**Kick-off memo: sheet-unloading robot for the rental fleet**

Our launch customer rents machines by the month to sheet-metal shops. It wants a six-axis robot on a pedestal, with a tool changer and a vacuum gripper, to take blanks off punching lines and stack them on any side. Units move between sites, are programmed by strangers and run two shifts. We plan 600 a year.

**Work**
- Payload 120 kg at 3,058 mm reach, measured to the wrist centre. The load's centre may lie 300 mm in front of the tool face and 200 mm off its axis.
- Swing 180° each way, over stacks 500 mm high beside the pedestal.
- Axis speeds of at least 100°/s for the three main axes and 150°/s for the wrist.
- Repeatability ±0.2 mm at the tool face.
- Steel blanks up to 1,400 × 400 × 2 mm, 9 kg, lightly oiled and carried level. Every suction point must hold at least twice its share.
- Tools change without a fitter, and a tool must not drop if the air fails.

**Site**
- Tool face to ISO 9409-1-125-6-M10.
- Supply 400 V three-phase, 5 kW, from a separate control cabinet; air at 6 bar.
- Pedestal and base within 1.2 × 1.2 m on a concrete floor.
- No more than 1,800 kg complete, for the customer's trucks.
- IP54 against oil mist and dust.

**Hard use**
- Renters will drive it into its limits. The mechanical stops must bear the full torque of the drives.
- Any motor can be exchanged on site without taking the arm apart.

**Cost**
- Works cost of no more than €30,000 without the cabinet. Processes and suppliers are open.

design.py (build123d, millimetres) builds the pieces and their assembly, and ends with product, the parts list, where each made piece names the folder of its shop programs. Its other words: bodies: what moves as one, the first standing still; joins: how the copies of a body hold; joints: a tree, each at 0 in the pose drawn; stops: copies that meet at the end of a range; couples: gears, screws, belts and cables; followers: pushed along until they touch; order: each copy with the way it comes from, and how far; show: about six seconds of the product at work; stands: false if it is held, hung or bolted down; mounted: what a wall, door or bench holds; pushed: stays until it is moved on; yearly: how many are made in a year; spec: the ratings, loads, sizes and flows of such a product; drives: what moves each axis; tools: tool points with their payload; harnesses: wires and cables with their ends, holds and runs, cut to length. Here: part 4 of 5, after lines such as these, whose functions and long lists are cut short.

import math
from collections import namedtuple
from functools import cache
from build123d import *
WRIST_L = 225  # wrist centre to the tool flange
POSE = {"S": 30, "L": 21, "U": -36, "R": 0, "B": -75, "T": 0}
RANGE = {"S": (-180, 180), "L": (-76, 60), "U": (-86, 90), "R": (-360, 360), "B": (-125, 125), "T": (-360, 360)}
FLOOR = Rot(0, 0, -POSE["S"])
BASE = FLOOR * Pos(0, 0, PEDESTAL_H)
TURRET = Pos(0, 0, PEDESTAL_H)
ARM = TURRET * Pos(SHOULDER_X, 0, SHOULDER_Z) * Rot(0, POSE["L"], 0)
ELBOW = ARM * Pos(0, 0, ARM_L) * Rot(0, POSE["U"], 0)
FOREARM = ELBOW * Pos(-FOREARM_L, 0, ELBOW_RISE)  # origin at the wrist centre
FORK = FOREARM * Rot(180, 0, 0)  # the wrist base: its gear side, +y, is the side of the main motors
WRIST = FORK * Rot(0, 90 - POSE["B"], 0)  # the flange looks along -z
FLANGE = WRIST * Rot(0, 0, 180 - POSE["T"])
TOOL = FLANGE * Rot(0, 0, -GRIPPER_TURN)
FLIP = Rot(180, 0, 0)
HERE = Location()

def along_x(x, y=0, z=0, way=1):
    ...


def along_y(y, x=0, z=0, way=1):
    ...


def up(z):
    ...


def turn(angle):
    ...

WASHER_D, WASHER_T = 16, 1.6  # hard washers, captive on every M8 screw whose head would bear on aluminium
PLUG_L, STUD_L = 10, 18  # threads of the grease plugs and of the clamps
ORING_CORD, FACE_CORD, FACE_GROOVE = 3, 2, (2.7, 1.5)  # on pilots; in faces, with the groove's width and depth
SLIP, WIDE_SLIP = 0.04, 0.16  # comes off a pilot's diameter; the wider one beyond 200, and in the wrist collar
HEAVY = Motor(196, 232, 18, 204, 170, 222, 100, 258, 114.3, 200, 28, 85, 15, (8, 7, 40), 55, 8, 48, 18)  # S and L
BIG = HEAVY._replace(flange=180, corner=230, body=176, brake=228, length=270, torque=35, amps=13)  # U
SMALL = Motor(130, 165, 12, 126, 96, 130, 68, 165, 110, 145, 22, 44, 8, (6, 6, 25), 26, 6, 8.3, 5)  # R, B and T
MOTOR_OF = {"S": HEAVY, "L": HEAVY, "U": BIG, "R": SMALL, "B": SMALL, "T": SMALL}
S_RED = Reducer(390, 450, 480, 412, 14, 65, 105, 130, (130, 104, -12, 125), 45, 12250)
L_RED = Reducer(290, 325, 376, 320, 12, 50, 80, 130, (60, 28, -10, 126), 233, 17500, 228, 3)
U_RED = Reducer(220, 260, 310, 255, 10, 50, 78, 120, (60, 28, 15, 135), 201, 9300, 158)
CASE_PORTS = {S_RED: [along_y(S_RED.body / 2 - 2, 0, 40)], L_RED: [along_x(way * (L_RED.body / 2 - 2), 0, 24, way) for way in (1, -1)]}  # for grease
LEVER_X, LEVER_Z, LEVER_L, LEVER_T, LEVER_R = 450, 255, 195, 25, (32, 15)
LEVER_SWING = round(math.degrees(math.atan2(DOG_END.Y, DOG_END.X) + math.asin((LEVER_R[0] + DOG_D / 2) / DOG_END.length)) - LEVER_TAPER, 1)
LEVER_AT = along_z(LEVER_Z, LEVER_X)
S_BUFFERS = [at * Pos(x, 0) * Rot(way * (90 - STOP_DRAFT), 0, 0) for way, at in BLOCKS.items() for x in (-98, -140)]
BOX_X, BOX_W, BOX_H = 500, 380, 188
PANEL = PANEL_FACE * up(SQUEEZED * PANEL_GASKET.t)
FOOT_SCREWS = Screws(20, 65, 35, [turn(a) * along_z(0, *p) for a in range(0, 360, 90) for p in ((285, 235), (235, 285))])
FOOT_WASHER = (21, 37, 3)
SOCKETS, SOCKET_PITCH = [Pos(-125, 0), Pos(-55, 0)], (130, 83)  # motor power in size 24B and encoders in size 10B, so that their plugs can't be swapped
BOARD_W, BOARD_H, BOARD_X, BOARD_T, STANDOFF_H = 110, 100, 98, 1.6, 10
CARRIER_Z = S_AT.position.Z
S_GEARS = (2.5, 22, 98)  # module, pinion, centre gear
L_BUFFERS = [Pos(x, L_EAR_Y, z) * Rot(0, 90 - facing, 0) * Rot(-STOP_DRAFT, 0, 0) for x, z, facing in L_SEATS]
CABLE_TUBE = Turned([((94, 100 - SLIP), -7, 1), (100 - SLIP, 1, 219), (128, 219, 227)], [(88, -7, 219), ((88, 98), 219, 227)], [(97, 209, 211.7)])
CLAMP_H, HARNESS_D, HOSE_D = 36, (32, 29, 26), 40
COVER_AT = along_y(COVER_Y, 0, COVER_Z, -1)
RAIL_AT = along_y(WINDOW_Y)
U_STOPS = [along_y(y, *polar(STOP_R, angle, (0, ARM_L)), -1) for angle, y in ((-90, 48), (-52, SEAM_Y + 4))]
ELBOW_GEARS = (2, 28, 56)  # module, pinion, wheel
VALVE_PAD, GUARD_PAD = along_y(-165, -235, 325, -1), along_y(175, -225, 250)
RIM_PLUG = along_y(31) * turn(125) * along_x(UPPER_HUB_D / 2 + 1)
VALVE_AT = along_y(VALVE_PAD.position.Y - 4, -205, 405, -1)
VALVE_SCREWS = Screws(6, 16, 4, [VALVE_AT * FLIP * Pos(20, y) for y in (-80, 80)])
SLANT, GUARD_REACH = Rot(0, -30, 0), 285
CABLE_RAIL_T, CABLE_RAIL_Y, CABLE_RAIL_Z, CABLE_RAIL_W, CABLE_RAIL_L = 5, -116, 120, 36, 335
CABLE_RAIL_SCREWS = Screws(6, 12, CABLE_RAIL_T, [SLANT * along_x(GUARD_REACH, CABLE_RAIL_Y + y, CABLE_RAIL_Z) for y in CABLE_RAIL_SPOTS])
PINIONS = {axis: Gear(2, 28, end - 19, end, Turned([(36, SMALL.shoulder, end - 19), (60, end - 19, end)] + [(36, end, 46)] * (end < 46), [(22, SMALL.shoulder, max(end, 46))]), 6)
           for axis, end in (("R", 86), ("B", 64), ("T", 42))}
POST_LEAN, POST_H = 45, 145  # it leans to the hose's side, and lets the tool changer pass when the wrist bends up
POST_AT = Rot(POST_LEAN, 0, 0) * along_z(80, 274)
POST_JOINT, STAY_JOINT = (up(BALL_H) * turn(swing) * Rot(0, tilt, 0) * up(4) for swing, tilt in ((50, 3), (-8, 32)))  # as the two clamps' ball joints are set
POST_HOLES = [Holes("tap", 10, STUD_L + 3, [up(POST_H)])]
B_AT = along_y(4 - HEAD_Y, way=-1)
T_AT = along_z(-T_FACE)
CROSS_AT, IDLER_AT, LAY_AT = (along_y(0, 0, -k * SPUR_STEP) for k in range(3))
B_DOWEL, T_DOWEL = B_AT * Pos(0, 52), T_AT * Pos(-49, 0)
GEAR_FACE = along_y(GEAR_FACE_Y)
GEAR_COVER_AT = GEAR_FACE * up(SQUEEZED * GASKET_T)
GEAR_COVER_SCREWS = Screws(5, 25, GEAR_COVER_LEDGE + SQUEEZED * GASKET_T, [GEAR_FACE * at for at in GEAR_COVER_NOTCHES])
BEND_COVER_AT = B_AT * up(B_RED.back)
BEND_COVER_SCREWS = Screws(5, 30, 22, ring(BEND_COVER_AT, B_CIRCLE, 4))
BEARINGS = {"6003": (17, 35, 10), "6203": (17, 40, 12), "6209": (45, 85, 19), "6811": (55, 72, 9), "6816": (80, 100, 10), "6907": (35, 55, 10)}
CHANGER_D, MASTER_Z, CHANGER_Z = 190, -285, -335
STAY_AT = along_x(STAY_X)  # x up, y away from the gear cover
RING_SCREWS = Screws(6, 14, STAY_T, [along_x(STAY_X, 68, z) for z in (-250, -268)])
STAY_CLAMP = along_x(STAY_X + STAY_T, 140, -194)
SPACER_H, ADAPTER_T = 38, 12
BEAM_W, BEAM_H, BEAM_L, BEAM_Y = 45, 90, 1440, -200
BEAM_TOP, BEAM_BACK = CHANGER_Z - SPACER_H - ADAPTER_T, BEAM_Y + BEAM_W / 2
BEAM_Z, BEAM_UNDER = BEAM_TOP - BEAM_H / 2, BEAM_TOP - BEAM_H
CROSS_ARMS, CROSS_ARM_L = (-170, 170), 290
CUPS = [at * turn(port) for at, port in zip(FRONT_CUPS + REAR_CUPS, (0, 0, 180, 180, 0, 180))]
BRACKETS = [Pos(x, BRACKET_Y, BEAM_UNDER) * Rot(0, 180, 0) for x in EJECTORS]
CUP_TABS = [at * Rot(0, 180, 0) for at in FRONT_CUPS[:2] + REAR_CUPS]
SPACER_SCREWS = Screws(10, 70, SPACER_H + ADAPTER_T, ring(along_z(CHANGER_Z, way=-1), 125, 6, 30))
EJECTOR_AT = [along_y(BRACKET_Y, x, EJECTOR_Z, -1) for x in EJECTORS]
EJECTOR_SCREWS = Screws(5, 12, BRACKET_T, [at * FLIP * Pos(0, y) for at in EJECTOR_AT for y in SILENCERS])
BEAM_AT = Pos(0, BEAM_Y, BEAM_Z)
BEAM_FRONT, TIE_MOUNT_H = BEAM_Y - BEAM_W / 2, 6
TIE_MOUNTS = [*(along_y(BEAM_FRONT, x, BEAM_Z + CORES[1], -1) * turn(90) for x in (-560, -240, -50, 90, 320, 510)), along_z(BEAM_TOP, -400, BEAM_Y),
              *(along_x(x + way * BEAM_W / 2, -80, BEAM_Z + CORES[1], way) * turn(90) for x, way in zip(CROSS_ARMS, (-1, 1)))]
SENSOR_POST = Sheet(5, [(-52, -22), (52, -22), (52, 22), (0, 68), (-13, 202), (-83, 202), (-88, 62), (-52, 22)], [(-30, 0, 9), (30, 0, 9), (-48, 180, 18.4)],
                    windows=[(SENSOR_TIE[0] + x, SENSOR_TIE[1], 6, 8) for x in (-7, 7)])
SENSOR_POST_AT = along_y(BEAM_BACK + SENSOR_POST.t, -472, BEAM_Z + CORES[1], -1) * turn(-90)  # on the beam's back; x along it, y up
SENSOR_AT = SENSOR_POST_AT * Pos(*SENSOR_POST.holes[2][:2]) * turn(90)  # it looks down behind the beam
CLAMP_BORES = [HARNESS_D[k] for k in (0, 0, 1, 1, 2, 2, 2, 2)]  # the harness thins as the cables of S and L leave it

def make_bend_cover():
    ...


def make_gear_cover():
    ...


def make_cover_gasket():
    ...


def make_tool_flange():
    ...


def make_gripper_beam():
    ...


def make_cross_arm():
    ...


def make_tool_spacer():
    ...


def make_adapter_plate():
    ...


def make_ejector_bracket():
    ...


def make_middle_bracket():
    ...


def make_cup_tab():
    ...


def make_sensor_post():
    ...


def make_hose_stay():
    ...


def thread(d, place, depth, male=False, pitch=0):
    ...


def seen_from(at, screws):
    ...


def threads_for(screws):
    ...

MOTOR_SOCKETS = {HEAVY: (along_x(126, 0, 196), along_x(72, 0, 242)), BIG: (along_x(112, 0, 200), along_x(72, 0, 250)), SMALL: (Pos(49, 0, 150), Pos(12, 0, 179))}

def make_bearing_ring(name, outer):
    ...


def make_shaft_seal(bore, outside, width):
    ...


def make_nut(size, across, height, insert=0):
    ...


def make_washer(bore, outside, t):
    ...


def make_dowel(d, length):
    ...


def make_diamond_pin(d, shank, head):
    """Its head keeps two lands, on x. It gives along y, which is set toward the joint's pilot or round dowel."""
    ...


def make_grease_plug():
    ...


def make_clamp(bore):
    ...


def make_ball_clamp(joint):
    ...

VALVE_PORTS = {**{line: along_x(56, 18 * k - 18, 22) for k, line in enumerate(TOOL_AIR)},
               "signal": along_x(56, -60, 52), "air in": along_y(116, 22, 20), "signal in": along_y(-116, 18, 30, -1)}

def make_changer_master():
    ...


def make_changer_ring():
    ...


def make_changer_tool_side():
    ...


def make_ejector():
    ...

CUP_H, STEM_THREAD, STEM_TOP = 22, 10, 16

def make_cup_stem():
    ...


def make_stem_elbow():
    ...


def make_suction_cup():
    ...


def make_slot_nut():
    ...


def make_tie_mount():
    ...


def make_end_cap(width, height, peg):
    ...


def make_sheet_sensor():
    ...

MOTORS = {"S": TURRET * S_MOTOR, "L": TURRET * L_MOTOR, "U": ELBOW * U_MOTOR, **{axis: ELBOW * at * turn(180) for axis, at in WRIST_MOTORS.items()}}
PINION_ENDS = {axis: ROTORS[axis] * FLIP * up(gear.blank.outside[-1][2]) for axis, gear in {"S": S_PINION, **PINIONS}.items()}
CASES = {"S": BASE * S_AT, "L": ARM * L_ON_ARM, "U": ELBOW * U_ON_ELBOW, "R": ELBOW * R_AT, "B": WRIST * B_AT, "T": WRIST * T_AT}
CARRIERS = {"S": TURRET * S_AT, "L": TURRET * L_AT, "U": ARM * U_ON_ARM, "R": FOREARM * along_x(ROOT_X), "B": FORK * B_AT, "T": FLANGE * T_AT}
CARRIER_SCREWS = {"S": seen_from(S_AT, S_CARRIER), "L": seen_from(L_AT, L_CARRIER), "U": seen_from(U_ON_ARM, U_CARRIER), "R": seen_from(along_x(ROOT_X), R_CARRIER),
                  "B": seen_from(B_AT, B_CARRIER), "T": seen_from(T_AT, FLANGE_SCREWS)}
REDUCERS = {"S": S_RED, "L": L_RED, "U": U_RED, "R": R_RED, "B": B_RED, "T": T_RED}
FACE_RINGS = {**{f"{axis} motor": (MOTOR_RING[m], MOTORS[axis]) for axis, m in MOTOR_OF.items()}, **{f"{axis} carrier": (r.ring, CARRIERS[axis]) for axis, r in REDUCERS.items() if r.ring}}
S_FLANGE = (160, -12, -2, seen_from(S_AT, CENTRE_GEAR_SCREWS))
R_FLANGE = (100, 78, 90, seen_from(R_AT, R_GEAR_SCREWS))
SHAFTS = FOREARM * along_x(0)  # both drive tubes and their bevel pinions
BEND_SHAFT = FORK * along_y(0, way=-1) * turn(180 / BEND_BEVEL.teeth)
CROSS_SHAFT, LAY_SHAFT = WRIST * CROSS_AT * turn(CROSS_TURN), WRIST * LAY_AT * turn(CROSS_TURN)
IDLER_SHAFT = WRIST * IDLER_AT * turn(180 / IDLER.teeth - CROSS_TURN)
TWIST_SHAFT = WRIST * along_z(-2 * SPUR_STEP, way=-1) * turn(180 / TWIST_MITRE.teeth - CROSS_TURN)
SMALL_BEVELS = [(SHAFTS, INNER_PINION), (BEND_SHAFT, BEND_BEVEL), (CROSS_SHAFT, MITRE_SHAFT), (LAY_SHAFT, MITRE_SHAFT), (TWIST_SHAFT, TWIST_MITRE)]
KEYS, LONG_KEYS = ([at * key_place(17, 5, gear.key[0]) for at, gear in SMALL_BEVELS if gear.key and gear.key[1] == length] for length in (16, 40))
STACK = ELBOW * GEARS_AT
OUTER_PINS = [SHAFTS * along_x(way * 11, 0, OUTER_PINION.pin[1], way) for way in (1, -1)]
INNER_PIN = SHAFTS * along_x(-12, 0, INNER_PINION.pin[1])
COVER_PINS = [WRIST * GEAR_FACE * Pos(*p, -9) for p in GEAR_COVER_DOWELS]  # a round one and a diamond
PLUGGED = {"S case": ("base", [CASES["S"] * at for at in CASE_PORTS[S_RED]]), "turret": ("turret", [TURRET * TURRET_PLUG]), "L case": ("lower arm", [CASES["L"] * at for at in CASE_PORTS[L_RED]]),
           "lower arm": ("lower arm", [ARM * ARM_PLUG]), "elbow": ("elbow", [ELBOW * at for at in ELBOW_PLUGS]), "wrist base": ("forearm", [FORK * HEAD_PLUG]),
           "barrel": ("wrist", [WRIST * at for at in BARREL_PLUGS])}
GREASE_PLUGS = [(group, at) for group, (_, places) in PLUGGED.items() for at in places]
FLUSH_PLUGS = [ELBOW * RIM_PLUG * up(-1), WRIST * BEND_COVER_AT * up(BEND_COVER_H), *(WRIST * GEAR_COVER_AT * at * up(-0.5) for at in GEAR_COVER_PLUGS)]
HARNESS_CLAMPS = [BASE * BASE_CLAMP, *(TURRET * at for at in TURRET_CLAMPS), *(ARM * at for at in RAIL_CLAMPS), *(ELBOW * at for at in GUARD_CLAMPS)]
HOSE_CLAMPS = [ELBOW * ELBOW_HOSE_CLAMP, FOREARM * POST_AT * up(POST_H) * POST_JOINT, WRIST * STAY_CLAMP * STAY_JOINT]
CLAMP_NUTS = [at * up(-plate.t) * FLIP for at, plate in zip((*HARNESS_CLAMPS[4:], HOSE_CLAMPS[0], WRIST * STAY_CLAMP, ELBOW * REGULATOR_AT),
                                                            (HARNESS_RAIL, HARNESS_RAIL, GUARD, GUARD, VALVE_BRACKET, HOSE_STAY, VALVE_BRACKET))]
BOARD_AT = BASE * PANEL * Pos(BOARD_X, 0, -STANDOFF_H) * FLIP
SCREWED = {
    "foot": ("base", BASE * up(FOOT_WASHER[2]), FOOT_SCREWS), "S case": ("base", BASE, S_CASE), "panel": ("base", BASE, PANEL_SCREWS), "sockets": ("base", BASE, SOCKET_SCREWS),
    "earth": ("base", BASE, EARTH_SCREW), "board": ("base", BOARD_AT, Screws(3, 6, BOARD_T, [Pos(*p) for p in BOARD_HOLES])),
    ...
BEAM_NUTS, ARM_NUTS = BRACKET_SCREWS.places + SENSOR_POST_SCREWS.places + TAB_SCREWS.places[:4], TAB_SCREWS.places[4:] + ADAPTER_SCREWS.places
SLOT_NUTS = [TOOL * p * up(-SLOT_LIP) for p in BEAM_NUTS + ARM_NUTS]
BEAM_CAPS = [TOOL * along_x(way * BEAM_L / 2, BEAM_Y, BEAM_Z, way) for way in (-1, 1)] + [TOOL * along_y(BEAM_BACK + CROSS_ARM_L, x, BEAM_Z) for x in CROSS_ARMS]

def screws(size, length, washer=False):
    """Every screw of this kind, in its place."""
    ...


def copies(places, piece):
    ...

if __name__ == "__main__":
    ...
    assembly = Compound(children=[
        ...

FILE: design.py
        WRIST * CROSS_AT * up(68) * make_bearing_ring("6816", False),  # Bearing 6816 inner-1
        WRIST * CROSS_AT * up(67) * FLIP * make_shaft_seal(80, 95, 8),  # Fork seal-1
        FORK * B_DOWEL * up(-12) * make_diamond_pin(10, 12, 12),  # Bend dowel-1
        COVER_PINS[0] * make_dowel(6, 16),  # Small dowel-1
        *copies([COVER_PINS[1], FLANGE * T_DOWEL * up(8) * FLIP * turn(90)], make_diamond_pin(6, 8, 8)),  # Small diamond pin
        WRIST * BEND_COVER_AT * make_bend_cover(),  # Bend cover-1
        WRIST * GEAR_FACE * make_cover_gasket(),  # Cover gasket-1
        WRIST * GEAR_COVER_AT * make_gear_cover(),  # Gear cover-1
        FLANGE * T_AT * FLIP * make_tool_flange(),  # Tool flange-1
        FLANGE * Pos(62.5, 0, 9 - WRIST_L) * FLIP * turn(90) * make_diamond_pin(10, 9, 7),  # Flange dowel-1

        *copies([at for _, at in GREASE_PLUGS], make_grease_plug()),  # Grease plug
        *copies(HARNESS_CLAMPS[:2], make_clamp(HARNESS_D[0])),  # Harness clamp 32
        *copies(HARNESS_CLAMPS[2:4], make_clamp(HARNESS_D[1])),  # Harness clamp 29
        *copies(HARNESS_CLAMPS[4:], make_clamp(HARNESS_D[2])),  # Harness clamp 26
        HOSE_CLAMPS[0] * make_clamp(HOSE_D),  # Hose clamp-1
        FOREARM * POST_AT * up(POST_H) * make_ball_clamp(POST_JOINT),  # Post clamp-1
        WRIST * STAY_CLAMP * make_ball_clamp(STAY_JOINT),  # Stay clamp-1
        *copies(CLAMP_NUTS, make_nut(10, 16, 8.4, 3)),  # Nut M10
        TOOL * make_changer_master(),  # Changer master-1
        WRIST * make_changer_ring(),  # Changer ring-1
        TOOL * make_changer_tool_side(),  # Changer tool side-1
        WRIST * STAY_AT * make_hose_stay(),  # Hose stay-1
        TOOL * up(CHANGER_Z - SPACER_H) * make_tool_spacer(),  # Tool spacer-1
        TOOL * up(BEAM_TOP) * make_adapter_plate(),  # Adapter plate-1
        *copies([TOOL * Pos(x, BEAM_BACK, BEAM_Z) * turn(90) for x in CROSS_ARMS], make_cross_arm()),  # Cross arm
        TOOL * BEAM_AT * make_gripper_beam(),  # Gripper beam-1
        *copies(BEAM_CAPS, make_end_cap(BEAM_W, BEAM_H, (20, 40))),  # Beam cap
        *copies(SLOT_NUTS, make_slot_nut()),  # Slot nut
        *copies([TOOL * at for at in TIE_MOUNTS], make_tie_mount()),  # Tie mount
        *copies([TOOL * at for at in BRACKETS[::2]], make_ejector_bracket()),  # Ejector bracket
        TOOL * BRACKETS[1] * make_middle_bracket(),  # Middle bracket-1
        *copies([TOOL * at for at in CUP_TABS], make_cup_tab()),  # Cup tab
        *copies([TOOL * at for at in EJECTOR_AT], make_ejector()),  # Ejector
        *copies([TOOL * at for at in CUPS], make_cup_stem()),  # Cup stem
        *copies([TOOL * at for at in CUPS], make_suction_cup()),  # Suction cup
        *copies([TOOL * at for at in CUPS], make_nut(12, 17, 6)),  # Stem nut
        *copies([TOOL * at * up(STEM_TOP) for at in CUPS], make_stem_elbow()),  # Stem elbow
        TOOL * SENSOR_POST_AT * make_sensor_post(),  # Sensor post-1
        TOOL * SENSOR_AT * make_sheet_sensor(),  # Sheet sensor-1
        TOOL * SENSOR_AT * up(SENSOR_POST.t) * make_nut(18, 24, 4),  # Sensor nut-1
        *screws(3, 6),  # Screw M3x6
        *screws(4, 10),  # Screw M4x10
        *screws(5, 12),  # Screw M5x12
        *screws(5, 16),  # Screw M5x16
        *screws(5, 20),  # Screw M5x20
        *screws(5, 25),  # Screw M5x25
        *screws(5, 30),  # Screw M5x30
        *screws(6, 12),  # Screw M6x12
        *screws(6, 14),  # Screw M6x14
        *screws(6, 16),  # Screw M6x16
        *screws(6, 20),  # Screw M6x20
        *screws(6, 35),  # Screw M6x35
        *screws(6, 40),  # Screw M6x40
        *screws(6, 60),  # Screw M6x60
        *screws(8, 16),  # Screw M8x16
        *screws(8, 20),  # Screw M8x20
        *screws(8, 22),  # Screw M8x22
        *screws(8, 30),  # Screw M8x30
        *screws(8, 35),  # Screw M8x35
        *screws(8, 90),  # Screw M8x90
        *screws(10, 45),  # Screw M10x45
        *screws(10, 70),  # Screw M10x70
        *screws(12, 35),  # Screw M12x35
        *screws(12, 45),  # Screw M12x45
        *screws(12, 50),  # Screw M12x50
        *screws(12, 55),  # Screw M12x55
        *screws(16, 60),  # Screw M16x60
        *screws(16, 70),  # Screw M16x70
        *screws(20, 65),  # Screw M20x65
        *screws(8, 16, True),  # Sems screw M8x16
        *screws(8, 25, True),  # Sems screw M8x25
        *screws(8, 35, True),  # Sems screw M8x35
        *screws(8, 40, True),  # Sems screw M8x40
        *screws(8, 70, True),  # Sems screw M8x70
        *copies([BASE * at * up(FOOT_SCREWS.grip) for at in FOOT_SCREWS.places], make_washer(*FOOT_WASHER)),  # Foot washer
    ])


# ================================================================ the product
def named(piece, *numbers):
    return [f"{piece}-{n}" for n in numbers]


def each(piece, count):
    return named(piece, *range(1, count + 1))


def ones(*pieces):
    return [f"{piece}-1" for piece in pieces]


def screw_piece(s):
    return f"{'Sems screw' if s.washer else 'Screw'} M{s.size}x{s.length}"


def screw_names():
    names, counts = {}, {}
    for group, (_, _, s) in SCREWED.items():
        piece = screw_piece(s)
        first = counts.get(piece, 0)
        counts[piece] = first + len(s.places)
        names[group] = named(piece, *range(first + 1, counts[piece] + 1))
    return names


def numbered(pieces):
    """Names for a row of copies of several pieces."""
    return [f"{piece}-{pieces[:k + 1].count(piece)}" for k, piece in enumerate(pieces)]


SCREW_NAMES = screw_names()
RING_NAMES = dict(zip(FACE_RINGS, numbered([f"O-ring {bore}" for bore, _ in FACE_RINGS.values()])))
CLAMP_NAMES = numbered([f"Harness clamp {bore}" for bore in CLAMP_BORES])
MOTOR_NAMES = {axis: (f"{kind} motor", k + 1) for kind, axes in (("Main", "SL"), ("Elbow", "U"), ("Wrist", "RBT")) for k, axis in enumerate(axes)}
PINION_NAMES = {"S": ones("Swivel pinion", "Large end washer"), "R": ["Roll pinion-1", "End washer-1"], "B": ["Bend pinion-1", "End washer-2"], "T": ["Twist pinion-1", "End washer-3"]}


def motor(axis, *parts):
    kind, number = MOTOR_NAMES[axis]
    return [f"{kind} {part}-{number}" for part in parts or ("stator", "brake", "encoder")]


def reducer(axis, *parts):
    return [f"{axis} reducer {part}-1" for part in parts]


def case(axis):
    return [f"{axis} reducer case-1", f"{axis} O-ring-1"]


def bearing(size, number=1):
    return [f"Bearing {size} outer-{number}", f"Bearing {size} inner-{number}"]


def point(at, x=0, y=0, z=0):
    return [round(v, 4) for v in (at * Pos(x, y, z)).position]


def way(at, x=0, y=0, z=1):
    return [round(v, 7) for v in ((at * Pos(x, y, z)).position - at.position).normalized()]


def made(material, finish, *names, **more):
    return {name: {"folder": name.lower().replace(" ", "_"), "material": material, "finish": finish, **more} for name in names}


def bought(name, finish, grams, material="steel", **more):
    return {"bought": name, "finish": finish, "material": material, "grams": grams, **more}


BLUE, BLACK = "#1440a8 paint", "#141416 paint"
IRON, CAST_ALLOY, GEAR_STEEL, STEEL, SHAFT_STEEL, ALLOY = "ductile iron", "aluminium A356", "case-hardening steel 16MnCr5", "mild steel S235", "steel C45", "aluminium 6061-T6"
STUD = [thread(10, HERE, STUD_L, True)]
CHANGER = ("pneumatic swivel tool changer, 150 kg, locked without air, with a rotary union for 5 air lines, a slip ring for 12 signals, "
           "locked, unlocked and tool sensors, and a tool-stand interlock in the unlock line")
CUP = "bellows suction cup 40, nitrile, treaded, on a hollow stem M12 x 1 with 10 of spring travel"
PIECES = {
    **made(STEEL, "#12307c paint", "Floor plate", "Column wall", "Gusset", "Top plate"),
    **made(IRON, BLUE, "Base", "Turret", "Lower arm", "Elbow housing", "Wrist base"),
    **made(CAST_ALLOY, BLUE, "Forearm", "Wrist housing", "Bend cover", "Gear cover"),
    **made(CAST_ALLOY, BLUE, "Wrist collar", threads=[thread(16, POST_AT, 18)]),
    **made(STEEL, BLUE, "Arm cover", "Port plate", "Roof cover"),
    **made(STEEL, BLACK, "Harness rail", "Valve bracket", "Hose stay"),
    **made("structural steel S355", BLACK, "Motor guard"),
    **made("structural steel S355", "zinc steel", "Stop lever"),
    **made(STEEL, "zinc steel", "Connector plate", "Sensor post", "Diaphragm ring"),
    **made("rubber NBR", "black rubber", "Panel gasket", "Cover gasket", "Roof gasket", "Tube diaphragm"),
    **made(SHAFT_STEEL, "zinc steel", "Hose post", threads=[thread(16, up(-4), 14, True), thread(10, up(POST_H), POST_HOLES[0].depth)]),
    **made(STEEL, "blackened steel", "Neck spacer", "Pinion spacer"),
    **made(GEAR_STEEL, "ground steel", "Swivel pinion", "Centre gear", "Roll pinion", "Bend pinion", "Twist pinion", "Roll gear", "Bend gear", "Twist gear", "Wrist gear", "Idler gear",
           "Outer bevel pinion", "Inner bevel pinion", "Bend bevel gear", "Mitre shaft", "Twist mitre gear"),
    **made("alloy steel 42CrMo4", "bright steel", "Outer drive tube", "Inner drive tube", "Stop pin", "Swivel dog"),
    **made(SHAFT_STEEL, "bright steel", "Cable tube", "Bearing cartridge", "Idler pin", "Seal carrier", "Tool flange"),
    **made(ALLOY, "aluminium", "Tool spacer", "Adapter plate"),
    **made("aluminium 6063-T6", "aluminium", "Cross arm", "Gripper beam"),
    **made("aluminium 5052-H32", "aluminium", "Ejector bracket", "Middle bracket", "Cup tab"),
    **made(STEEL, "#6c6e72 paint", "Cable rail"),
    **made("FR4", "green plastic", "Encoder board"),
    "Anchor bolt": bought("bonded floor anchor M20 with nut and washer", "zinc steel", 320),
    "Panel socket": bought("heavy-duty bulkhead socket, size 24B, with modules of 40 A and 16 A crimp contacts and an earth screw", "grey paint", 340, "aluminium"),
    "Encoder socket": bought("heavy-duty bulkhead socket, size 10B, screened, with 10 A crimp contacts", "grey paint", 190, "aluminium"),
    "User socket": bought("M12 8-pin panel feed-through, M20 x 1.5", "nickel", 45, "brass", threads=[thread(20, HERE, 18, True, 1.5)]),
    "Air inlet": bought("push-in bulkhead union for 10 mm hose, M20 x 1.5", "nickel", 50, "brass", threads=[thread(20, HERE, 18, True, 1.5)]),
    "Panel nut": bought("panel nut M20 x 1.5", "nickel", 12, "brass", threads=[thread(20, up(5), 5, False, 1.5)]),
    "Standoff": bought("hexagon standoff M3 x 10, male and female", "brass", 2, "brass", threads=[thread(3, HERE, 4, True), thread(3, up(STANDOFF_H), 7)]),
    "Swivel seal": bought("shaft seal 100 x 120 x 12", "black rubber", 55, "rubber NBR"),
    "Wrist seal": bought("shaft seal 45 x 62 x 8", "black rubber", 16, "rubber NBR"),
    "Fork seal": bought("shaft seal 80 x 95 x 8", "black rubber", 26, "rubber NBR"),
    "Roll gear seal": bought("shaft seal 60 x 72 x 7", "black rubber", 14, "rubber FKM"),
    "Bend gear seal": bought("shaft seal 40 x 55 x 7", "black rubber", 12, "rubber FKM"),
    "Sealing cap": bought("sealing cap 32 x 7, a steel cup with a rubber skin", "black rubber", 8),
    "Shoulder buffer": bought("polyurethane stop buffer 44 x 84 x 30, 95 Shore A, on a steel plate", "black rubber", 260),
    "Swivel buffer": bought("polyurethane stop buffer 40 x 30 on a steel plate, M10 stud", "black rubber", 85, threads=[thread(10, HERE, 14, True)]),
    "Elbow buffer": bought("polyurethane bush 30 x 40 x 30", "black rubber", 20, "TPU"),
    "Red port cap": bought("blanking cap for a 22 mm hole, red", "#c0281e plastic", 12, "PP"),
    "Port cap": bought("blanking cap for a 22 mm hole, black", "black plastic", 12, "PP"),
    "Air elbow": bought("push-in elbow, M10, blanked", "nickel", 22, "brass", threads=[thread(10, HERE, 7, True)]),
    "Valve island": bought("valve island, 7 solenoid valves 24 V 1 W, with fieldbus node and 8 inputs", "aluminium", 1900, "aluminium", threads=threads_for(seen_from(VALVE_AT, VALVE_SCREWS))),
    "Regulator": bought("miniature pressure regulator with gauge, push-in ports 10, M10 stud", "black plastic", 110, "aluminium", threads=STUD),
    "Large end washer": bought("shaft end washer 8.4 x 38 x 4", "blackened steel", 34),
    "End washer": bought("shaft end washer 6.4 x 30 x 3", "blackened steel", 16),
    "Tube pin": bought("slotted spring pin ISO 8752 8 x 10", "blackened steel", 2.4, "spring steel"),
    "Cross pin": bought("slotted spring pin ISO 8752 6 x 24", "blackened steel", 3.3, "spring steel"),
    **{name: bought(f"diamond locating pin, hardened, shank {d} p6 x {shank}, head {d - SLIP:g} x {head}", "ground steel", grams)
       for name, d, shank, head, grams in (("Flange dowel", 10, 9, 7, 8.4), ("Bend dowel", 10, 12, 12, 12.3), ("Small diamond pin", 6, 8, 8, 2.9))},
    "Nut M10": {"bought": "ISO7040 M10"}, "Earth nut": {"bought": "ISO4032 M6"},
    "Small dowel": {"bought": "ISO2338 6x16"}, "Foot washer": {"bought": "ISO7089 M20", "finish": "blackened steel"},
    "Key": bought("parallel key DIN6885 A 5 x 5 x 16", "bright steel", 3),
    "Long key": bought("parallel key DIN6885 A 5 x 5 x 40", "bright steel", 8),
    "Shim": bought("pack of shim rings DIN988 17 x 24 x 0.5", "bright steel", 0.9),
    "Large shim": bought("pack of shim rings DIN988 45 x 55 x 0.5", "bright steel", 3),
    **{name: bought(f"snap ring (circlip) {size}", "blackened steel", grams, "spring steel", flexible=True)
       for name, size, grams in (("Snap ring 35", "WR35", 3), ("Snap ring 55", "WR55", 4.7), ("Bore snap ring", "BR55", 4.5))},
    "Flush plug": bought("hexagon socket plug M10 x 10, with sealant on its thread", "zinc steel", 5, threads=[thread(10, HERE, PLUG_L, True)]),
    "Circlip": bought("external circlip DIN471 17 x 1", "blackened steel", 1, "spring steel", flexible=True),
    "Large circlip": bought("external circlip DIN471 45 x 1.75", "blackened steel", 8, "spring steel", flexible=True),
    "Grease plug": bought("screw plug M10 x 10 with a captive seal under its collar", "zinc steel", 9, threads=[thread(10, HERE, PLUG_L, True)]),
    **{f"Harness clamp {bore}": bought(f"hinged cable clamp {bore}, rubber-lined, M10 stud", "zinc steel", 110, threads=STUD) for bore in HARNESS_D},
    "Hose clamp": bought(f"hinged conduit clamp {HOSE_D}, steel M10 stud", "black plastic", 60, "PA6-GF30", threads=STUD),
    **{name: bought(f"hinged conduit clamp {HOSE_D} on a locking ball joint, steel M10 stud", "black plastic", 110, "PA6-GF30", threads=STUD) for name in ("Post clamp", "Stay clamp")},
    "Changer master": bought(CHANGER, BLACK, 4200, "aluminium"),
    "Changer ring": bought(CHANGER, BLACK, 1800, "aluminium", threads=threads_for(RING_SCREWS)),
    "Changer tool side": bought(CHANGER, BLACK, 3300, "aluminium", threads=threads_for(SPACER_SCREWS)),
    "Beam cap": bought("end cap for 45 x 90 profile, with a ribbed peg", "#5f7894 plastic", 24, "PA6"),
    "Tie mount": bought("snap-in cable tie mount for profile, slot 8", "black plastic", 1.5, "PA6"),
    "Slot nut": bought("T-slot nut for profile, slot 8, M8", "zinc steel", 13, threads=[thread(8, up(1.2), 7.6)]),
    "Ejector": bought("twin vacuum ejector, 85% vacuum, with silencers, non-return valves and 24 V vacuum switches", "black plastic", 380, "aluminium",
                      threads=threads_for(seen_from(EJECTOR_AT[0], EJECTOR_SCREWS._replace(places=EJECTOR_SCREWS.places[:2])))),
    "Cup stem": bought(CUP, "nickel", 45, "brass", threads=[thread(12, up(STEM_THREAD), STEM_THREAD + 2, True, 1), thread(5, up(STEM_TOP), 6)]),
    "Suction cup": bought(CUP, "black rubber", 9, "rubber NBR"),
    "Stem nut": bought("thin nut M12 x 1", "nickel", 7, "brass", threads=[thread(12, up(6), 6, False, 1)]),
    "Stem elbow": bought("push-in swivel elbow for 6 mm hose, M5", "nickel", 8, "brass", threads=[thread(5, HERE, 4, True)]),
    "Sheet sensor": bought("laser proximity sensor M18 with side optics, 600 mm, 24 V, M12 plug", "nickel", 70, "brass", threads=[thread(18, up(30), 30, True, 1)]),
    "Sensor nut": bought("thin nut M18 x 1", "nickel", 8, "brass", threads=[thread(18, up(4), 4, False, 1)]),
    **{screw_piece(s): {"bought": f"ISO4762 M{s.size}x{s.length}", "finish": "blackened steel"} for _, _, s in SCREWED.values() if not s.washer},
    **{screw_piece(s): bought(f"socket head screw M{s.size} x {s.length} with captive washer, 300 HV, ISO 10644", "blackened steel", round(9 + 0.34 * s.length),
                              threads=[thread(s.size, up(-WASHER_T), s.length - WASHER_T, True)]) for _, _, s in SCREWED.values() if s.washer},
}
PIECES[screw_piece(GEAR_COVER_SCREWS)]["finish"] = BLUE  # their heads are painted with the wrist
for kind, m, kilowatts, brake, grams in (("Main", HEAVY, 7.5, 72, (21000, 8000, 5500, 500)), ("Elbow", BIG, 5.5, 43, (16500, 6500, 4500, 500)), ("Wrist", SMALL, 1.3, 13, (4900, 2000, 1500, 200))):
    title = f"AC servo motor 400 V, {kilowatts} kW, {m.torque} N m at 1500 rpm, {m.amps} A, to 4500 rpm, with shaft seal, 24 V brake of {brake} N m and absolute encoder"
    for part, weight in zip(("stator", "rotor", "brake", "encoder"), grams):
        PIECES[f"{kind} motor {part}"] = bought(title, "bright steel" if part == "rotor" else BLACK, weight)
    PIECES[f"{kind} motor rotor"]["threads"] = [thread(m.end, up(-m.reach) * FLIP, 22)]
GEARING = {"S": S_RED.ratio * S_GEARS[2] / S_GEARS[1], "L": L_RED.ratio, "U": U_RED.ratio, **{axis: REDUCERS[axis].ratio * ELBOW_GEARS[2] / ELBOW_GEARS[1] for axis in "RBT"}}
MESHES = {"S": 1, "L": 0, "U": 0, "R": 1, "B": 2, "T": 5}  # pairs of gears before each reducer
EFFICIENCY = {axis: 0.9 * 0.97 ** count for axis, count in MESHES.items()}
RATED = {axis: 10 * math.floor(m.torque * GEARING[axis] * EFFICIENCY[axis] / 10) for axis, m in MOTOR_OF.items()}  # N m at each joint; the peak is the reducer's limit
SPEED = {"S": 125, "L": 115, "U": 125, "R": 182, "B": 175, "T": 265}  # a servo gives its rated torque up to 1500 rpm, and these speeds with less
for axis, kilos in {"S": (44, 76, 6), "L": (24, 52, 2.4), "U": (17, 27, 2.4), "R": (3, 15, 1.8), "B": (5, 5, 0.6), "T": (1.8, 2.8, 0.4)}.items():
    r = REDUCERS[axis]
    title = f"cycloidal reducer {r.flange}, {r.ratio} to 1, {r.peak} N m at start and stop, with main bearings and seal"
    for part, kg in zip(("case", "carrier", "input"), kilos):
        PIECES[f"{axis} reducer {part}"] = bought(title, BLUE if part == "case" else "ground steel", 1000 * kg)
    if axis != "B":
        PIECES[f"{axis} reducer carrier"]["threads"] = threads_for(CARRIER_SCREWS[axis])
    PIECES[f"{axis} O-ring"] = {"bought": f"ORING {r.pilot - 5}x{ORING_CORD}"}
    if r in CASE_PORTS:
        PIECES[f"{axis} reducer case"]["threads"] = [thread(10, at, PLUG_L + 3) for at in CASE_PORTS[r]]
PIECES["B reducer case"]["threads"] = threads_for(seen_from(B_AT, BEND_COVER_SCREWS))
for name, bore in {"Tube O-ring": CABLE_TUBE.grooves[0][0], **{f"O-ring {bore}": bore for bore, _ in FACE_RINGS.values()}}.items():
    PIECES[name] = {"bought": f"ORING {bore}x{FACE_CORD}"}
for axis, (_, low, high, s) in (("S", S_FLANGE), ("R", R_FLANGE)):
    PIECES[f"{axis} reducer input"]["threads"] = [thread(s.size, p, high - low) for p in s.places]
for size, (bore, outside, width) in BEARINGS.items():
    for part, share in (("outer", 0.62), ("inner", 0.38)):
        PIECES[f"Bearing {size} {part}"] = bought(f"ball bearing {size}-2RS, {bore} x {outside} x {width}", "ground steel", round(share * 0.0042 * (outside ** 2 - bore ** 2) * width), "bearing steel")

BODIES = {
    "base": ["Base-1"],
    "stop lever": ["Stop lever-1"],
    "turret": ones("Turret", "Swivel dog", "Cable tube", "Tube O-ring", "Tube diaphragm", "Diaphragm ring") + each("Shoulder buffer", 2) + reducer("S", "carrier") + reducer("L", "carrier")
    + motor("S") + motor("L") + CLAMP_NAMES[1:4],
    "lower arm": ones("Lower arm", "Arm cover", "Harness rail") + each("Stop pin", 2) + each("Elbow buffer", 2) + named("Large end washer", 2, 3) + case("L") + reducer("U", "carrier")
    + CLAMP_NAMES[4:6] + named("Nut M10", 1, 2),
    "elbow": ones("Elbow housing", "Port plate", "Red port cap", "Air elbow", "Flush plug", "Motor guard", "Cable rail", "Valve bracket", "Valve island", "Regulator", "Hose clamp") + each("Port cap", 2)
    + case("U") + case("R") + [part for axis in "URBT" for part in motor(axis)] + CLAMP_NAMES[6:] + named("Nut M10", 3, 4, 5, 7),
    "forearm": ones("Forearm", "Wrist collar", "Hose post", "Wrist base", "Seal carrier", "Wrist seal", "Bearing cartridge", "Bearing 6816 inner") + reducer("R", "carrier") + reducer("B", "carrier")
    + each("Bearing 6209 outer", 2) + named("Bearing 6003 outer", 3, 4) + ones("Post clamp", "Bend dowel"),
    "wrist": ones("Wrist housing", "Bend cover", "Gear cover", "Cover gasket", "Idler pin", "Bearing 6816 outer") + case("B") + case("T") + named("Bearing 6003 outer", 5, 6)
    + ["Bearing cartridge-2", "Bearing 6203 inner-1", "Circlip-6", "Fork seal-1", "Changer ring-1", "Hose stay-1", "Stay clamp-1", "Nut M10-6"] + ones("Small dowel", "Small diamond pin") + named("Flush plug", 2, 3, 4),
    "tool": ones("Tool flange", "Flange dowel", "Changer master", "Changer tool side", "Tool spacer", "Adapter plate", "Gripper beam", "Middle bracket", "Sensor post", "Sheet sensor", "Sensor nut")
    + reducer("T", "carrier") + ["Small diamond pin-2"] + each("Cross arm", 2) + each("Beam cap", 4) + each("Slot nut", len(SLOT_NUTS)) + each("Ejector bracket", 2) + each("Cup tab", 4) + each("Ejector", 3)
    + each("Tie mount", len(TIE_MOUNTS)) + [copy for piece in ("Cup stem", "Suction cup", "Stem nut", "Stem elbow") for copy in each(piece, len(CUPS))],
    **{f"{axis} rotor": motor(axis, "rotor") + PINION_NAMES.get(axis, reducer(axis, "input")) for axis in POSE},
    "S input": reducer("S", "input") + ones("Centre gear"),
    "R input": reducer("R", "input") + ones("Roll gear", "Bearing 6811 outer", "Roll gear seal"),
    "B input": reducer("B", "input") + ["Bend bevel gear-1", "Long key-1", "Circlip-2"] + named("Shim", 3, 4),
    "B shaft": ones("Outer bevel pinion", "Outer drive tube", "Bend gear", "Neck spacer", "Large circlip", "Bearing 6811 inner", "Bearing 6907 outer", "Snap ring 55", "Bore snap ring", "Bend gear seal")
    + each("Tube pin", 2) + each("Bearing 6209 inner", 2) + each("Bearing 6003 outer", 2) + each("Large shim", 2),
    "T input": reducer("T", "input") + ["Twist mitre gear-1", "Long key-2", "Circlip-5"] + named("Shim", 9, 10),
    "layshaft": ["Mitre shaft-2", "Wrist gear-2", "Key-2", "Circlip-4"] + named("Bearing 6003 inner", 5, 6) + named("Shim", 7, 8),
    "idler": ["Idler gear-1", "Bearing 6203 outer-1"],
    "cross shaft": ["Mitre shaft-1", "Wrist gear-1", "Key-1", "Circlip-3"] + named("Bearing 6003 inner", 3, 4) + named("Shim", 5, 6),
    "T shaft": ones("Inner bevel pinion", "Inner drive tube", "Twist gear", "Cross pin", "Pinion spacer", "Circlip", "Bearing 6907 inner", "Snap ring 35", "Sealing cap")
    + each("Bearing 6003 inner", 2) + each("Shim", 2),
}
for group, (body, _, _) in SCREWED.items():
    BODIES[body] = BODIES[body] + SCREW_NAMES[group]
for k, (group, _) in enumerate(GREASE_PLUGS):
    BODIES[PLUGGED[group][0]].append(f"Grease plug-{k + 1}")
for holder, name in RING_NAMES.items():
    axis, part = holder.split()
    grooved_part, = motor(axis, "stator") if part == "motor" else reducer(axis, part)
    next(body for body in BODIES.values() if grooved_part in body).append(name)


def hinge(name, on, at, moves=None):
    joint = {"name": name, "type": "hinge", "on": on, "moves": moves or name, "at": point(at), "axis": way(at)}
    return {**joint, "range": [end - POSE[name] for end in RANGE[name]]} if name in RANGE else joint


JOINTS = [
    hinge("S", "base", TURRET * up(CARRIER_Z - 60), "turret"), hinge("L", "turret", CARRIERS["L"] * up(60), "lower arm"), hinge("U", "lower arm", ELBOW * along_y(100), "elbow"),
    hinge("R", "elbow", CASES["R"] * up(40), "forearm"), hinge("B", "forearm", FOREARM * along_y(0), "wrist"), hinge("T", "wrist", CASES["T"] * up(20) * FLIP, "tool"),
    *(hinge(f"{axis} rotor", "turret" if axis in "SL" else "elbow", at * up(60)) for axis, at in MOTORS.items()),
    hinge("S input", "turret", TURRET * up(CARRIER_Z - 60)), hinge("R input", "elbow", CASES["R"] * up(40)),
    hinge("B input", "forearm", BEND_SHAFT * up(85)), hinge("B shaft", "forearm", SHAFTS * up(130)),
    hinge("T input", "wrist", TWIST_SHAFT * up(60)), hinge("layshaft", "wrist", LAY_SHAFT * up(54)), hinge("idler", "wrist", IDLER_SHAFT * up(89)),
    hinge("cross shaft", "forearm", CROSS_SHAFT * up(54)), hinge("T shaft", "forearm", SHAFTS * up(57)),
    {**hinge("stop lever", "base", BASE * LEVER_AT * up(LEVER_T / 2)), "range": [-LEVER_SWING, LEVER_SWING]},
]


def couple(follows, drive, ratio, *between):
    return {"follows": follows, "drive": drive, "ratio": ratio, "between": list(between)}


COUPLES = [
    *({**couple(follows, axis, sign * REDUCERS[axis].ratio, *reducer(axis, "input", "carrier" if sign > 0 else "case")), "unit": True}
      for follows, axis, sign in (("S input", "S", 1), ("L rotor", "L", -1), ("U rotor", "U", 1), ("R input", "R", 1), ("B input", "B", -1), ("T input", "T", 1))),
    couple("S rotor", "S input", -S_GEARS[2] / S_GEARS[1], "Swivel pinion-1", "Centre gear-1"),
    couple("R rotor", "R input", -ELBOW_GEARS[2] / ELBOW_GEARS[1], "Roll pinion-1", "Roll gear-1"),
    couple("B shaft", "B input", -1, "Outer bevel pinion-1", "Bend bevel gear-1"),
    couple("B rotor", "B shaft", -ELBOW_GEARS[2] / ELBOW_GEARS[1], "Bend pinion-1", "Bend gear-1"),
    couple("layshaft", "T input", -1, "Mitre shaft-2", "Twist mitre gear-1"),
    couple("idler", "layshaft", -1, "Idler gear-1", "Wrist gear-2"),
    couple("cross shaft", "idler", -1, "Wrist gear-1", "Idler gear-1"),
    couple("T shaft", "cross shaft", -1, "Inner bevel pinion-1", "Mitre shaft-1"),
    couple("T rotor", "T shaft", -ELBOW_GEARS[2] / ELBOW_GEARS[1], "Twist pinion-1", "Twist gear-1"),
]
DRIVES = [{"joint": axis, "by": motor(axis, "stator", "rotor"), "rated": RATED[axis], "peak": REDUCERS[axis].peak, "speed": SPEED[axis], "brake": True,
           **({"with": {"B": "R", "T": "B"}[axis]} if axis in "BT" else {})} for axis in POSE]  # T turns with R too

PRESSED = [("Swivel seal-1", "Base-1"), ("Wrist seal-1", "Seal carrier-1"), ("Idler pin-1", "Wrist housing-1"), ("Flange dowel-1", "Tool flange-1"),
           ("Cross pin-1", "Inner bevel pinion-1"), ("Bearing 6811 inner-1", "Bend gear-1"), ("Bearing 6907 outer-1", "Bend gear-1"), ("Bearing 6907 inner-1", "Twist gear-1"),
           ("Bearing 6816 inner-1", "Bearing cartridge-1"), ("Bearing 6811 outer-1", "Roll gear-1"), ("Bearing 6203 outer-1", "Idler gear-1"), ("Swivel dog-1", "Turret-1"),
           ("Roll gear seal-1", "Roll gear-1"), ("Bend gear seal-1", "Bend gear-1"), ("Sealing cap-1", "Twist gear-1"), ("Fork seal-1", "Wrist housing-1"), ("Bend dowel-1", "Wrist base-1"),
           *zip(["Small dowel-1", *each("Small diamond pin", 2)], ["Wrist housing-1"] * 2 + reducer("T", "carrier")), *zip(each("Wrist gear", 2), each("Mitre shaft", 2)),
           *((pin, "Outer bevel pinion-1") for pin in each("Tube pin", 2) + each("Bearing 6209 inner", 2)),
           *zip(each("Bearing 6003 outer", 6), ["Outer bevel pinion-1"] * 2 + named("Bearing cartridge", 1, 1, 2, 2)),
           *zip(each("Beam cap", 4), ["Gripper beam-1"] * 2 + each("Cross arm", 2))]
SNAPPED = [*((cap, "Port plate-1") for cap in ["Red port cap-1", *each("Port cap", 2)]), *zip(each("Tie mount", len(TIE_MOUNTS)), ["Gripper beam-1"] * 7 + each("Cross arm", 2))]
WELDED = ([(f"Column wall-{k}", other) for k in range(1, 5) for other in ("Floor plate-1", "Top plate-1", f"Column wall-{k % 4 + 1}")]
          + [(f"Gusset-{k}", other) for k in (1, 2) for other in ("Floor plate-1", f"Column wall-{2 * k}")])


def put(names, at=HERE, travel=60):
    """A step of the order: the copies come in against z of at."""
    return {"put": [names] if isinstance(names, str) else names, "from": way(at), "travel": travel}


def screw_in(group):
    _, frame, s = SCREWED[group]
    return put(SCREW_NAMES[group], frame * s.places[0], s.length + 2)


def screw_round(group, more=0):
    """A set of screws, a quarter at a time; more: the depth of the holes that they are reached through."""
    step, names = screw_in(group), SCREW_NAMES[group]
    return [{**step, "put": names[k:k + len(names) // 4], "travel": step["travel"] + more} for k in range(0, len(names), len(names) // 4)]


def bench(name, first, steps, at, travel):
    """A group that is built aside, and its way in."""
    return [{"group": name, "steps": [{"put": [first] if isinstance(first, str) else first}, *steps]}, put("@" + name, at, travel)]


def fit_plugs(holder):
    return [put(f"Grease plug-{k + 1}", at, PLUG_L + 8) for k, (group, at) in enumerate(GREASE_PLUGS) if group == holder]


def fit_ring(holder):
    return [put(RING_NAMES[holder], FACE_RINGS[holder][1] * FLIP, 100)] if holder in FACE_RINGS else []


def fit_reducer(axis, at, travel, *steps):
    return bench(f"{axis} reducer", reducer(axis, "case", "carrier", "input"), [put(f"{axis} O-ring-1", CASES[axis]), *fit_ring(f"{axis} carrier"), *fit_plugs(f"{axis} case"), *steps], at, travel)


def fit_motor(axis, travel):
    pinion = [*(put(name, PINION_ENDS[axis], 90) for name in PINION_NAMES[axis]), screw_in(f"{axis} pinion")] if axis in PINION_NAMES else []
    return bench(f"{axis} motor", motor(axis) + motor(axis, "rotor"), fit_ring(f"{axis} motor") + pinion, MOTORS[axis], travel)


def fit_cartridge(k, shaft, name):
    return [*bench(name, f"Mitre shaft-{k}", [put(f"Shim-{2 * k + 3}", shaft, 75), put(bearing("6003", 2 * k + 1), shaft, 75), put(f"Bearing cartridge-{k}", shaft, 75),
                                            put(bearing("6003", 2 * k + 2), shaft, 40), put(f"Key-{k}", KEYS[k - 1], 8)], shaft, 70), screw_in(name)]

def fit_input_bevel(name, k, key):
    """The kth small bevel gear goes into its reducer's input."""
    shaft = SMALL_BEVELS[k - 1][0]
    return [*bench(name.lower(), f"{name}-1", [put(f"Shim-{2 * k - 1}", shaft, 75), put(f"Long key-{key}", LONG_KEYS[key - 1], 8)], shaft * FLIP, 80),
            put(f"Shim-{2 * k}", shaft, 12), put(f"Circlip-{k}", shaft, 12)]


def fit_clamp(name, at, nut=0):
    return [put(name, at, STUD_L + 4)] + [put(f"Nut M10-{nut}", at * FLIP, STUD_L - 2)] * bool(nut)


OUT = BASE * PANEL
ORDER = [
    {"put": ["Floor plate-1"]}, *(put(name) for name in each("Column wall", 4)), put(each("Gusset", 2)), put("Top plate-1"), put(each("Anchor bolt", 8)),
    # swivel
    put("Base-1"), put(each("Foot washer", 8)), screw_in("foot"), screw_in("earth"), *(put(nut, FLIP, 16) for nut in each("Earth nut", 2)),
    {"put": CLAMP_NAMES[:1], "path": [[0, 0, STUD_L + 4], point(FLOOR, BOX_X)]}, put("Swivel seal-1"), *fit_reducer("S", HERE, 60), screw_in("S case"),
    *(put(named("Swivel buffer", k + 1, k + 2), BASE * S_BUFFERS[k], 20) for k in (0, 2)), put("Stop pin-3"), put("Stop lever-1"), put("Large end washer-4"), screw_in("lever"),
    put("Roof gasket-1"), put("Roof cover-1"), screw_in("roof cover"),
    put("Centre gear-1"), screw_in("centre gear"), *bench("turret", "Turret-1", [put("Swivel dog-1", FLIP)], HERE, 80), *screw_round("S carrier", 95),
    *bench("cable tube", "Cable tube-1", [put("Tube O-ring-1", FLIP, 220)], HERE, 280), put("Tube diaphragm-1"), put("Diaphragm ring-1"), screw_in("cable tube"),
    *fit_motor("S", 110), screw_in("S motor"), *fit_plugs("turret"), put(CLAMP_NAMES[1:4], HERE, 30),
    *(put(names, at, 50) for k, at in enumerate(L_BUFFERS) for names in (f"Shoulder buffer-{k + 1}", SCREW_NAMES["buffers"][2 * k:2 * k + 2])),
    # shoulder
    *bench("lower arm", "Lower arm-1", [
        *fit_reducer("L", CASES["L"] * FLIP, 90), screw_in("L case"), put("Arm cover-1", ARM * COVER_AT), screw_in("arm cover"), *fit_plugs("lower arm"),
        *(put(names, ARM * U_STOPS[0]) for names in (each("Stop pin", 2), each("Elbow buffer", 2), named("Large end washer", 2, 3))), screw_in("stops"),
        *bench("rail", "Harness rail-1", [*fit_clamp(CLAMP_NAMES[4], HARNESS_CLAMPS[4], 1), *fit_clamp(CLAMP_NAMES[5], HARNESS_CLAMPS[5], 2)], ARM * RAIL_AT, 30), screw_in("rail"),
    ], CASES["L"], 420), screw_in("L carrier"), *fit_motor("L", 220), screw_in("L motor"),
    # elbow
    *bench("elbow", "Elbow housing-1", [
        *fit_reducer("U", CASES["U"] * FLIP, 70), screw_in("U case"),
        *fit_reducer("R", CASES["R"] * FLIP, 160, *bench("gear stack", "Bend gear-1", [
            put(bearing("6907"), STACK), put("Bore snap ring-1", STACK), put("Bend gear seal-1", STACK), put("Twist gear-1", STACK), put("Snap ring 35-1", STACK * FLIP), put("Sealing cap-1", STACK),
            *bench("roll gear", "Roll gear-1", [put(bearing("6811"), STACK * FLIP), put("Roll gear seal-1", STACK)], STACK * FLIP, 40), put("Snap ring 55-1", STACK * FLIP),
        ], STACK, 30), put(SCREW_NAMES["roll gear"], STACK, 75)), screw_in("R case"),
        *(step for axis in "RBT" for step in fit_motor(axis, PINIONS[axis].high + 16)), *screw_round("wrist motors", 190), *fit_plugs("elbow"),
        put("Port plate-1", MOTORS["U"]), screw_in("port plate"), put("Air elbow-1", MOTORS["U"]), put(["Red port cap-1", *each("Port cap", 2)], MOTORS["U"]), put("Flush plug-1", ELBOW * RIM_PLUG, 12),
    ], MOTORS["U"], 120), screw_in("U carrier"), *fit_motor("U", 220), screw_in("U motor"),
    # forearm and the wrist's input shafts
    put("Forearm-1", SHAFTS * FLIP), *screw_round("R carrier"), put("Wrist collar-1", SHAFTS * FLIP), *screw_round("collar"),
    *bench("wrist base", "Wrist base-1", [
        *bench("bevel pinions", "Outer bevel pinion-1", [
            *bench("inner pinion", "Inner bevel pinion-1", [put(names, SHAFTS, 260) for names in ("Shim-1", bearing("6003", 1), "Pinion spacer-1", bearing("6003", 2), "Shim-2", "Circlip-1")], SHAFTS * FLIP, 270),
            *(put(names, SHAFTS, 210) for names in ("Large shim-1", bearing("6209", 1), "Neck spacer-1", bearing("6209", 2), "Large shim-2", "Large circlip-1"))], SHAFTS, 200),
        *bench("seal carrier", "Seal carrier-1", [put("Wrist seal-1", SHAFTS * FLIP)], SHAFTS, 110), screw_in("seal carrier"),
        put("Inner drive tube-1", SHAFTS), put("Cross pin-1", INNER_PIN, 30), put("Outer drive tube-1", SHAFTS, 1220), *(put(f"Tube pin-{k + 1}", at, 14) for k, at in enumerate(OUTER_PINS)),
        *fit_plugs("wrist base"),
    ], SHAFTS * FLIP, 1230), *screw_round("neck"),
    # wrist
    put("Wrist housing-1", TWIST_SHAFT, 190), put("Bend dowel-1", BEND_SHAFT),
    # each wrist gear is pressed on while the bore of a reducer is still open, for an anvil behind its shaft
    *fit_cartridge(1, CROSS_SHAFT, "cross cartridge"), put("Fork seal-1", CROSS_SHAFT), put(bearing("6816"), CROSS_SHAFT), put("Wrist gear-1", CROSS_SHAFT),
    *fit_reducer("B", BEND_SHAFT, 80, *fit_input_bevel("Bend bevel gear", 2, 1)), screw_in("B carrier"),
    screw_in("B case"), put("Bend cover-1", BEND_SHAFT), screw_in("bend cover"), put("Flush plug-2", BEND_SHAFT, 12), *fit_plugs("barrel"),
    *fit_cartridge(2, LAY_SHAFT, "lay cartridge"),
    put(ones("Idler pin", "Small dowel", "Small diamond pin"), CROSS_SHAFT), put("Wrist gear-2", CROSS_SHAFT), *bench("idler", "Idler gear-1", [put(bearing("6203"), CROSS_SHAFT)], CROSS_SHAFT, 30),
    put(named("Shim", 6, 8), CROSS_SHAFT, 12), put(named("Circlip", 3, 4, 6), CROSS_SHAFT, 12),
    put("Cover gasket-1", CROSS_SHAFT), put("Gear cover-1", CROSS_SHAFT), screw_in("gear cover"), *(put(f"Flush plug-{k + 1}", FLUSH_PLUGS[k], 12) for k in (2, 3)),
    *fit_reducer("T", TWIST_SHAFT, 70, put("Small diamond pin-2", TWIST_SHAFT), *fit_input_bevel("Twist mitre gear", 5, 2)), screw_in("T case"),
    *bench("tool flange", "Tool flange-1", [put("Flange dowel-1", TWIST_SHAFT)], TWIST_SHAFT, 60), screw_in("flange"),
    # brackets, then the harness and the connector plate
    *bench("guard", "Motor guard-1", [*fit_clamp(CLAMP_NAMES[6], HARNESS_CLAMPS[6], 3), *fit_clamp(CLAMP_NAMES[7], HARNESS_CLAMPS[7], 4)], ELBOW * GUARD_PAD, 10), screw_in("guard"),
    put("Cable rail-1", ELBOW * CABLE_RAIL_SCREWS.places[0], 30), screw_in("cable rail"),
    *bench("valves", "Valve bracket-1", [put("Valve island-1", MOTORS["U"]), screw_in("valve island"), *fit_clamp("Regulator-1", MOTORS["U"], 7), *fit_clamp("Hose clamp-1", HOSE_CLAMPS[0], 5)],
           MOTORS["U"], 200), screw_in("valve bracket"),
    put("Hose post-1", FOREARM * POST_AT), put("Post clamp-1", FOREARM * POST_AT),
    *bench("connector plate", "Connector plate-1", [
        put(ones("Panel socket", "Encoder socket", "User socket", "Air inlet"), OUT), screw_in("sockets"), put(each("Panel nut", 2) + each("Standoff", 4), BOARD_AT), put("Encoder board-1", BOARD_AT), screw_in("board"),
        put("Panel gasket-1", BOARD_AT),
    ], OUT, 60), screw_in("panel"),
    # tool
    put(ones("Changer master", "Changer ring"), FLIP), screw_in("changer"),
    *bench("hose stay", "Hose stay-1", fit_clamp("Stay clamp-1", WRIST * STAY_CLAMP, 6), WRIST * STAY_CLAMP, 20), screw_in("stay"), screw_in("ring"),
    *bench("gripper", "Changer tool side-1", [
        put("Tool spacer-1", FLIP), put("Adapter plate-1", FLIP), screw_in("spacer"),
        *bench("frame", "Gripper beam-1", [
            put(each("Slot nut", len(BEAM_NUTS)), BEAM_CAPS[1], BEAM_L), put(each("Cross arm", 2), BEAM_CAPS[2]), screw_in("beam"),
            put(each("Slot nut", len(SLOT_NUTS))[len(BEAM_NUTS):], BEAM_CAPS[2], CROSS_ARM_L), *(put(f"Beam cap-{k + 1}", at) for k, at in enumerate(BEAM_CAPS)),
            put([*each("Ejector bracket", 2), "Middle bracket-1", *each("Cup tab", 4)], FLIP), screw_in("brackets"), screw_in("tabs"), put(each("Ejector", 3), TOOL * EJECTOR_AT[0]), screw_in("ejectors"),
            *(put(f"Tie mount-{k + 1}", TOOL * at, 20) for k, at in enumerate(TIE_MOUNTS)),
            put("Sensor post-1", BEAM_CAPS[2]), screw_in("sensor post"), put("Sheet sensor-1", TOOL * SENSOR_AT * FLIP), put("Sensor nut-1", TOOL * SENSOR_AT),
            put(each("Cup stem", len(CUPS)), FLIP), put(each("Suction cup", len(CUPS)), FLIP), put(each("Stem nut", len(CUPS)), travel=30), put(each("Stem elbow", len(CUPS)), travel=30)], FLIP, 60),
        screw_in("adapter"),
    ], FLIP, 60),
]

# Supply, all from the controller's cabinet through the sockets on the connector plate:
#   400 V from six servo amplifiers: S and L 18 A on 6 mm2, U 13 A on 4 mm2, R, B and T 5 A on 1 mm2, insulated for 90 C. These are the motors' ratings, which
#   no cycle asks of all six at once. The cabinet fuses them, and its stop circuit cuts them. They are fine-stranded single cores under 5 across, loose in a sleeve,
#   which share the swivel's half turn over 1130 of free length: 160 degrees a metre, and 500 if the upright stretch took it all.
#   Earth: a core to each motor, and a wire from the power socket to the base's own stud.
#   24 V from six brake outputs, 1 A each, beside the motor cores; the brakes close without current.
#   5 V, 0.75 A, through F1 on the encoder board to six encoders, each on a screened cable of twisted pairs; BT1 keeps their count at 3.6 V.
#   The screens' drain wires meet on the board, whose standoffs bond them to the connector plate.
#   24 V, 0.5 A and the fieldbus from the user socket to the valve island, which also reads the sheet sensor, the vacuum switches and the changer's sensors.
#   Air at 6 bar from the inlet through the regulator to the valves, and through the changer to the ejectors.
ENCODER_PLUGS = {"J2": "SLU", "J3": "RBT"}
BOARD_PINS = {"J1": ["+5V_IN", *(f"{axis}_D+" for axis in POSE), "SCREEN", "GND", *(f"{axis}_D-" for axis in POSE), "SCREEN"],
              **{ref: [net for axis in axes for net in ("+5V", "BAT", f"{axis}_D+", "SCREEN")] + [net for axis in axes for net in ("GND", "GND", f"{axis}_D-", "SCREEN")] for ref, axes in ENCODER_PLUGS.items()}}
TOOL_SIGNALS = {"+24V": "brown", "0V": "blue", "SHEET": "white", "VACUUM_1": "green", "VACUUM_2": "pink", "VACUUM_3": "yellow", "LOCKED": "black", "UNLOCKED": "grey", "TOOL": "red", "STAND": "violet"}


def end(on, by, at, **more):
    return {"on": on, "by": by, "at": point(at), "out": way(at), "row": way(at, 1, 0, 0), **more}


def clamped(name, at):
    return {"by": name, "at": point(at, z=CLAMP_H), "along": way(at, 1, 0, 0)}


def tied(name, at):
    """A cable tie; the bundle runs along z of at."""
    return {"tie": name, "at": point(at), "along": way(at)}


def led(at, *places):
    return [point(at, *p) for p in places]


def contacts(number, count, columns=4, pitch=8):
    """The back of a panel socket, with its contacts in rows."""
    at = OUT * SOCKETS[number - 1] * up(-10) * FLIP
    rows = count // columns
    return end(("Panel socket-1", "Encoder socket-1")[number - 1], "ferrule", at, pins={str(k + 1): point(at, pitch * (k % columns - (columns - 1) / 2), pitch * (k // columns - (rows - 1) / 2)) for k in range(count)})


PLUG_EXITS = {"S": ((0, 0, -1), (0, -1, 0)), "L": ((0, 1, 0), (0, 1, 0)), "R": ((1, 0, 0), (1, 0.6, 0))}  # angled plugs for power and encoder, in the motor's frame
CORE_SIZE = {HEAVY: 6, BIG: 4, SMALL: 1}  # mm2, of the motors' wires and of the crimp contacts in their plugs


def motor_ends(axis):
    ends = {}
    for k, (name, part, plug) in enumerate((("power", "brake", "M23 6"), ("encoder", "encoder", "M17 7"))):
        socket, angled = MOTORS[axis] * MOTOR_SOCKETS[MOTOR_OF[axis]][k], {}
        if axis in PLUG_EXITS:
            leaves = way(MOTORS[axis], *PLUG_EXITS[axis][k])
            angled = {"exit": leaves, "row": list(Vector(way(socket)).cross(Vector(leaves)))}
        ends[f"{axis} {name}"] = end(*motor(axis, part), plug, socket, keyed=f"sleeve marked {axis}, and its length", **angled)
    ends[f"{axis} power"]["mm2"] = CORE_SIZE[MOTOR_OF[axis]]
    return ends


def motor_wires(axis):
    k, amps = list(POSE).index(axis), MOTOR_OF[axis].amps
    size = CORE_SIZE[MOTOR_OF[axis]]
    cores = [("U", size, "brown", amps), ("V", size, "black", amps), ("PE", size, "green-yellow", 0), ("W", size, "grey", amps), ("BRAKE+", 0.5, "red", 1), ("BRAKE-", 0.5, "blue", 1)]
    return [["PE" if net == "PE" else f"{axis}_{net}", f"power.{6 * k + n + 1}", f"{axis} power.{n + 1}", f"{mm2} mm2 flex 600 V {colour}", load] for n, (net, mm2, colour, load) in enumerate(cores)]


def encoder_cable(axis):
    k = list(POSE).index(axis)
    ref, first = list(ENCODER_PLUGS)[k // 3], 4 * (k % 3)
    pins = [first + pair + row for pair in range(4) for row in (0, 12)]
    return {"kind": "7x0.14 screened twisted-pair robot cable", "d": 5, "from": ref, "to": f"{axis} encoder",  # the seventh core is the drain wire
            "cores": [[BOARD_PINS[ref][pin], str(pin + 1), str(n + 1), colour, 0.12] for n, (pin, colour) in enumerate(zip(pins, ("red", "black", "orange", "brown", "blue", "white", "grey")))]}


def branch(name, *via):
    """The run to a motor's plug; single cores go on in a sleeve."""
    return {"via": [*via, name], "cover": "sleeve"} if name.endswith("power") else [*via, name]


def hose(d, start, stop):
    return {"kind": f"black PU hose {d}x{d - 2}", "d": d, "colour": "black", "from": start, "to": stop}


def sensor_cable(start, stop, signal):
    return {"kind": "3x0.25 robot cable", "d": 4.5, "from": start, "to": stop, "cores": [["+24V", "1", "1", "brown", 0.1], ["0V", "3", "3", "blue", 0.1], [signal, "4", "4", "black", 0.01]]}


VALVES = {name: ELBOW * VALVE_AT * at for name, at in VALVE_PORTS.items()}
RAIL_TIES = [ELBOW * SLANT * along_x(x, CABLE_RAIL_Y + CABLE_RAIL_T / 2, CABLE_RAIL_Z + CABLE_RAIL_W / 2 + 8, -1) for x in (190, 45)]


def on_mount(number, d):
    """A bundle, d across, tied to one of the gripper's mounts."""
    return tied(f"Tie mount-{number}", TOOL * TIE_MOUNTS[number - 1] * along_x(0, 0, TIE_MOUNT_H + d / 2))
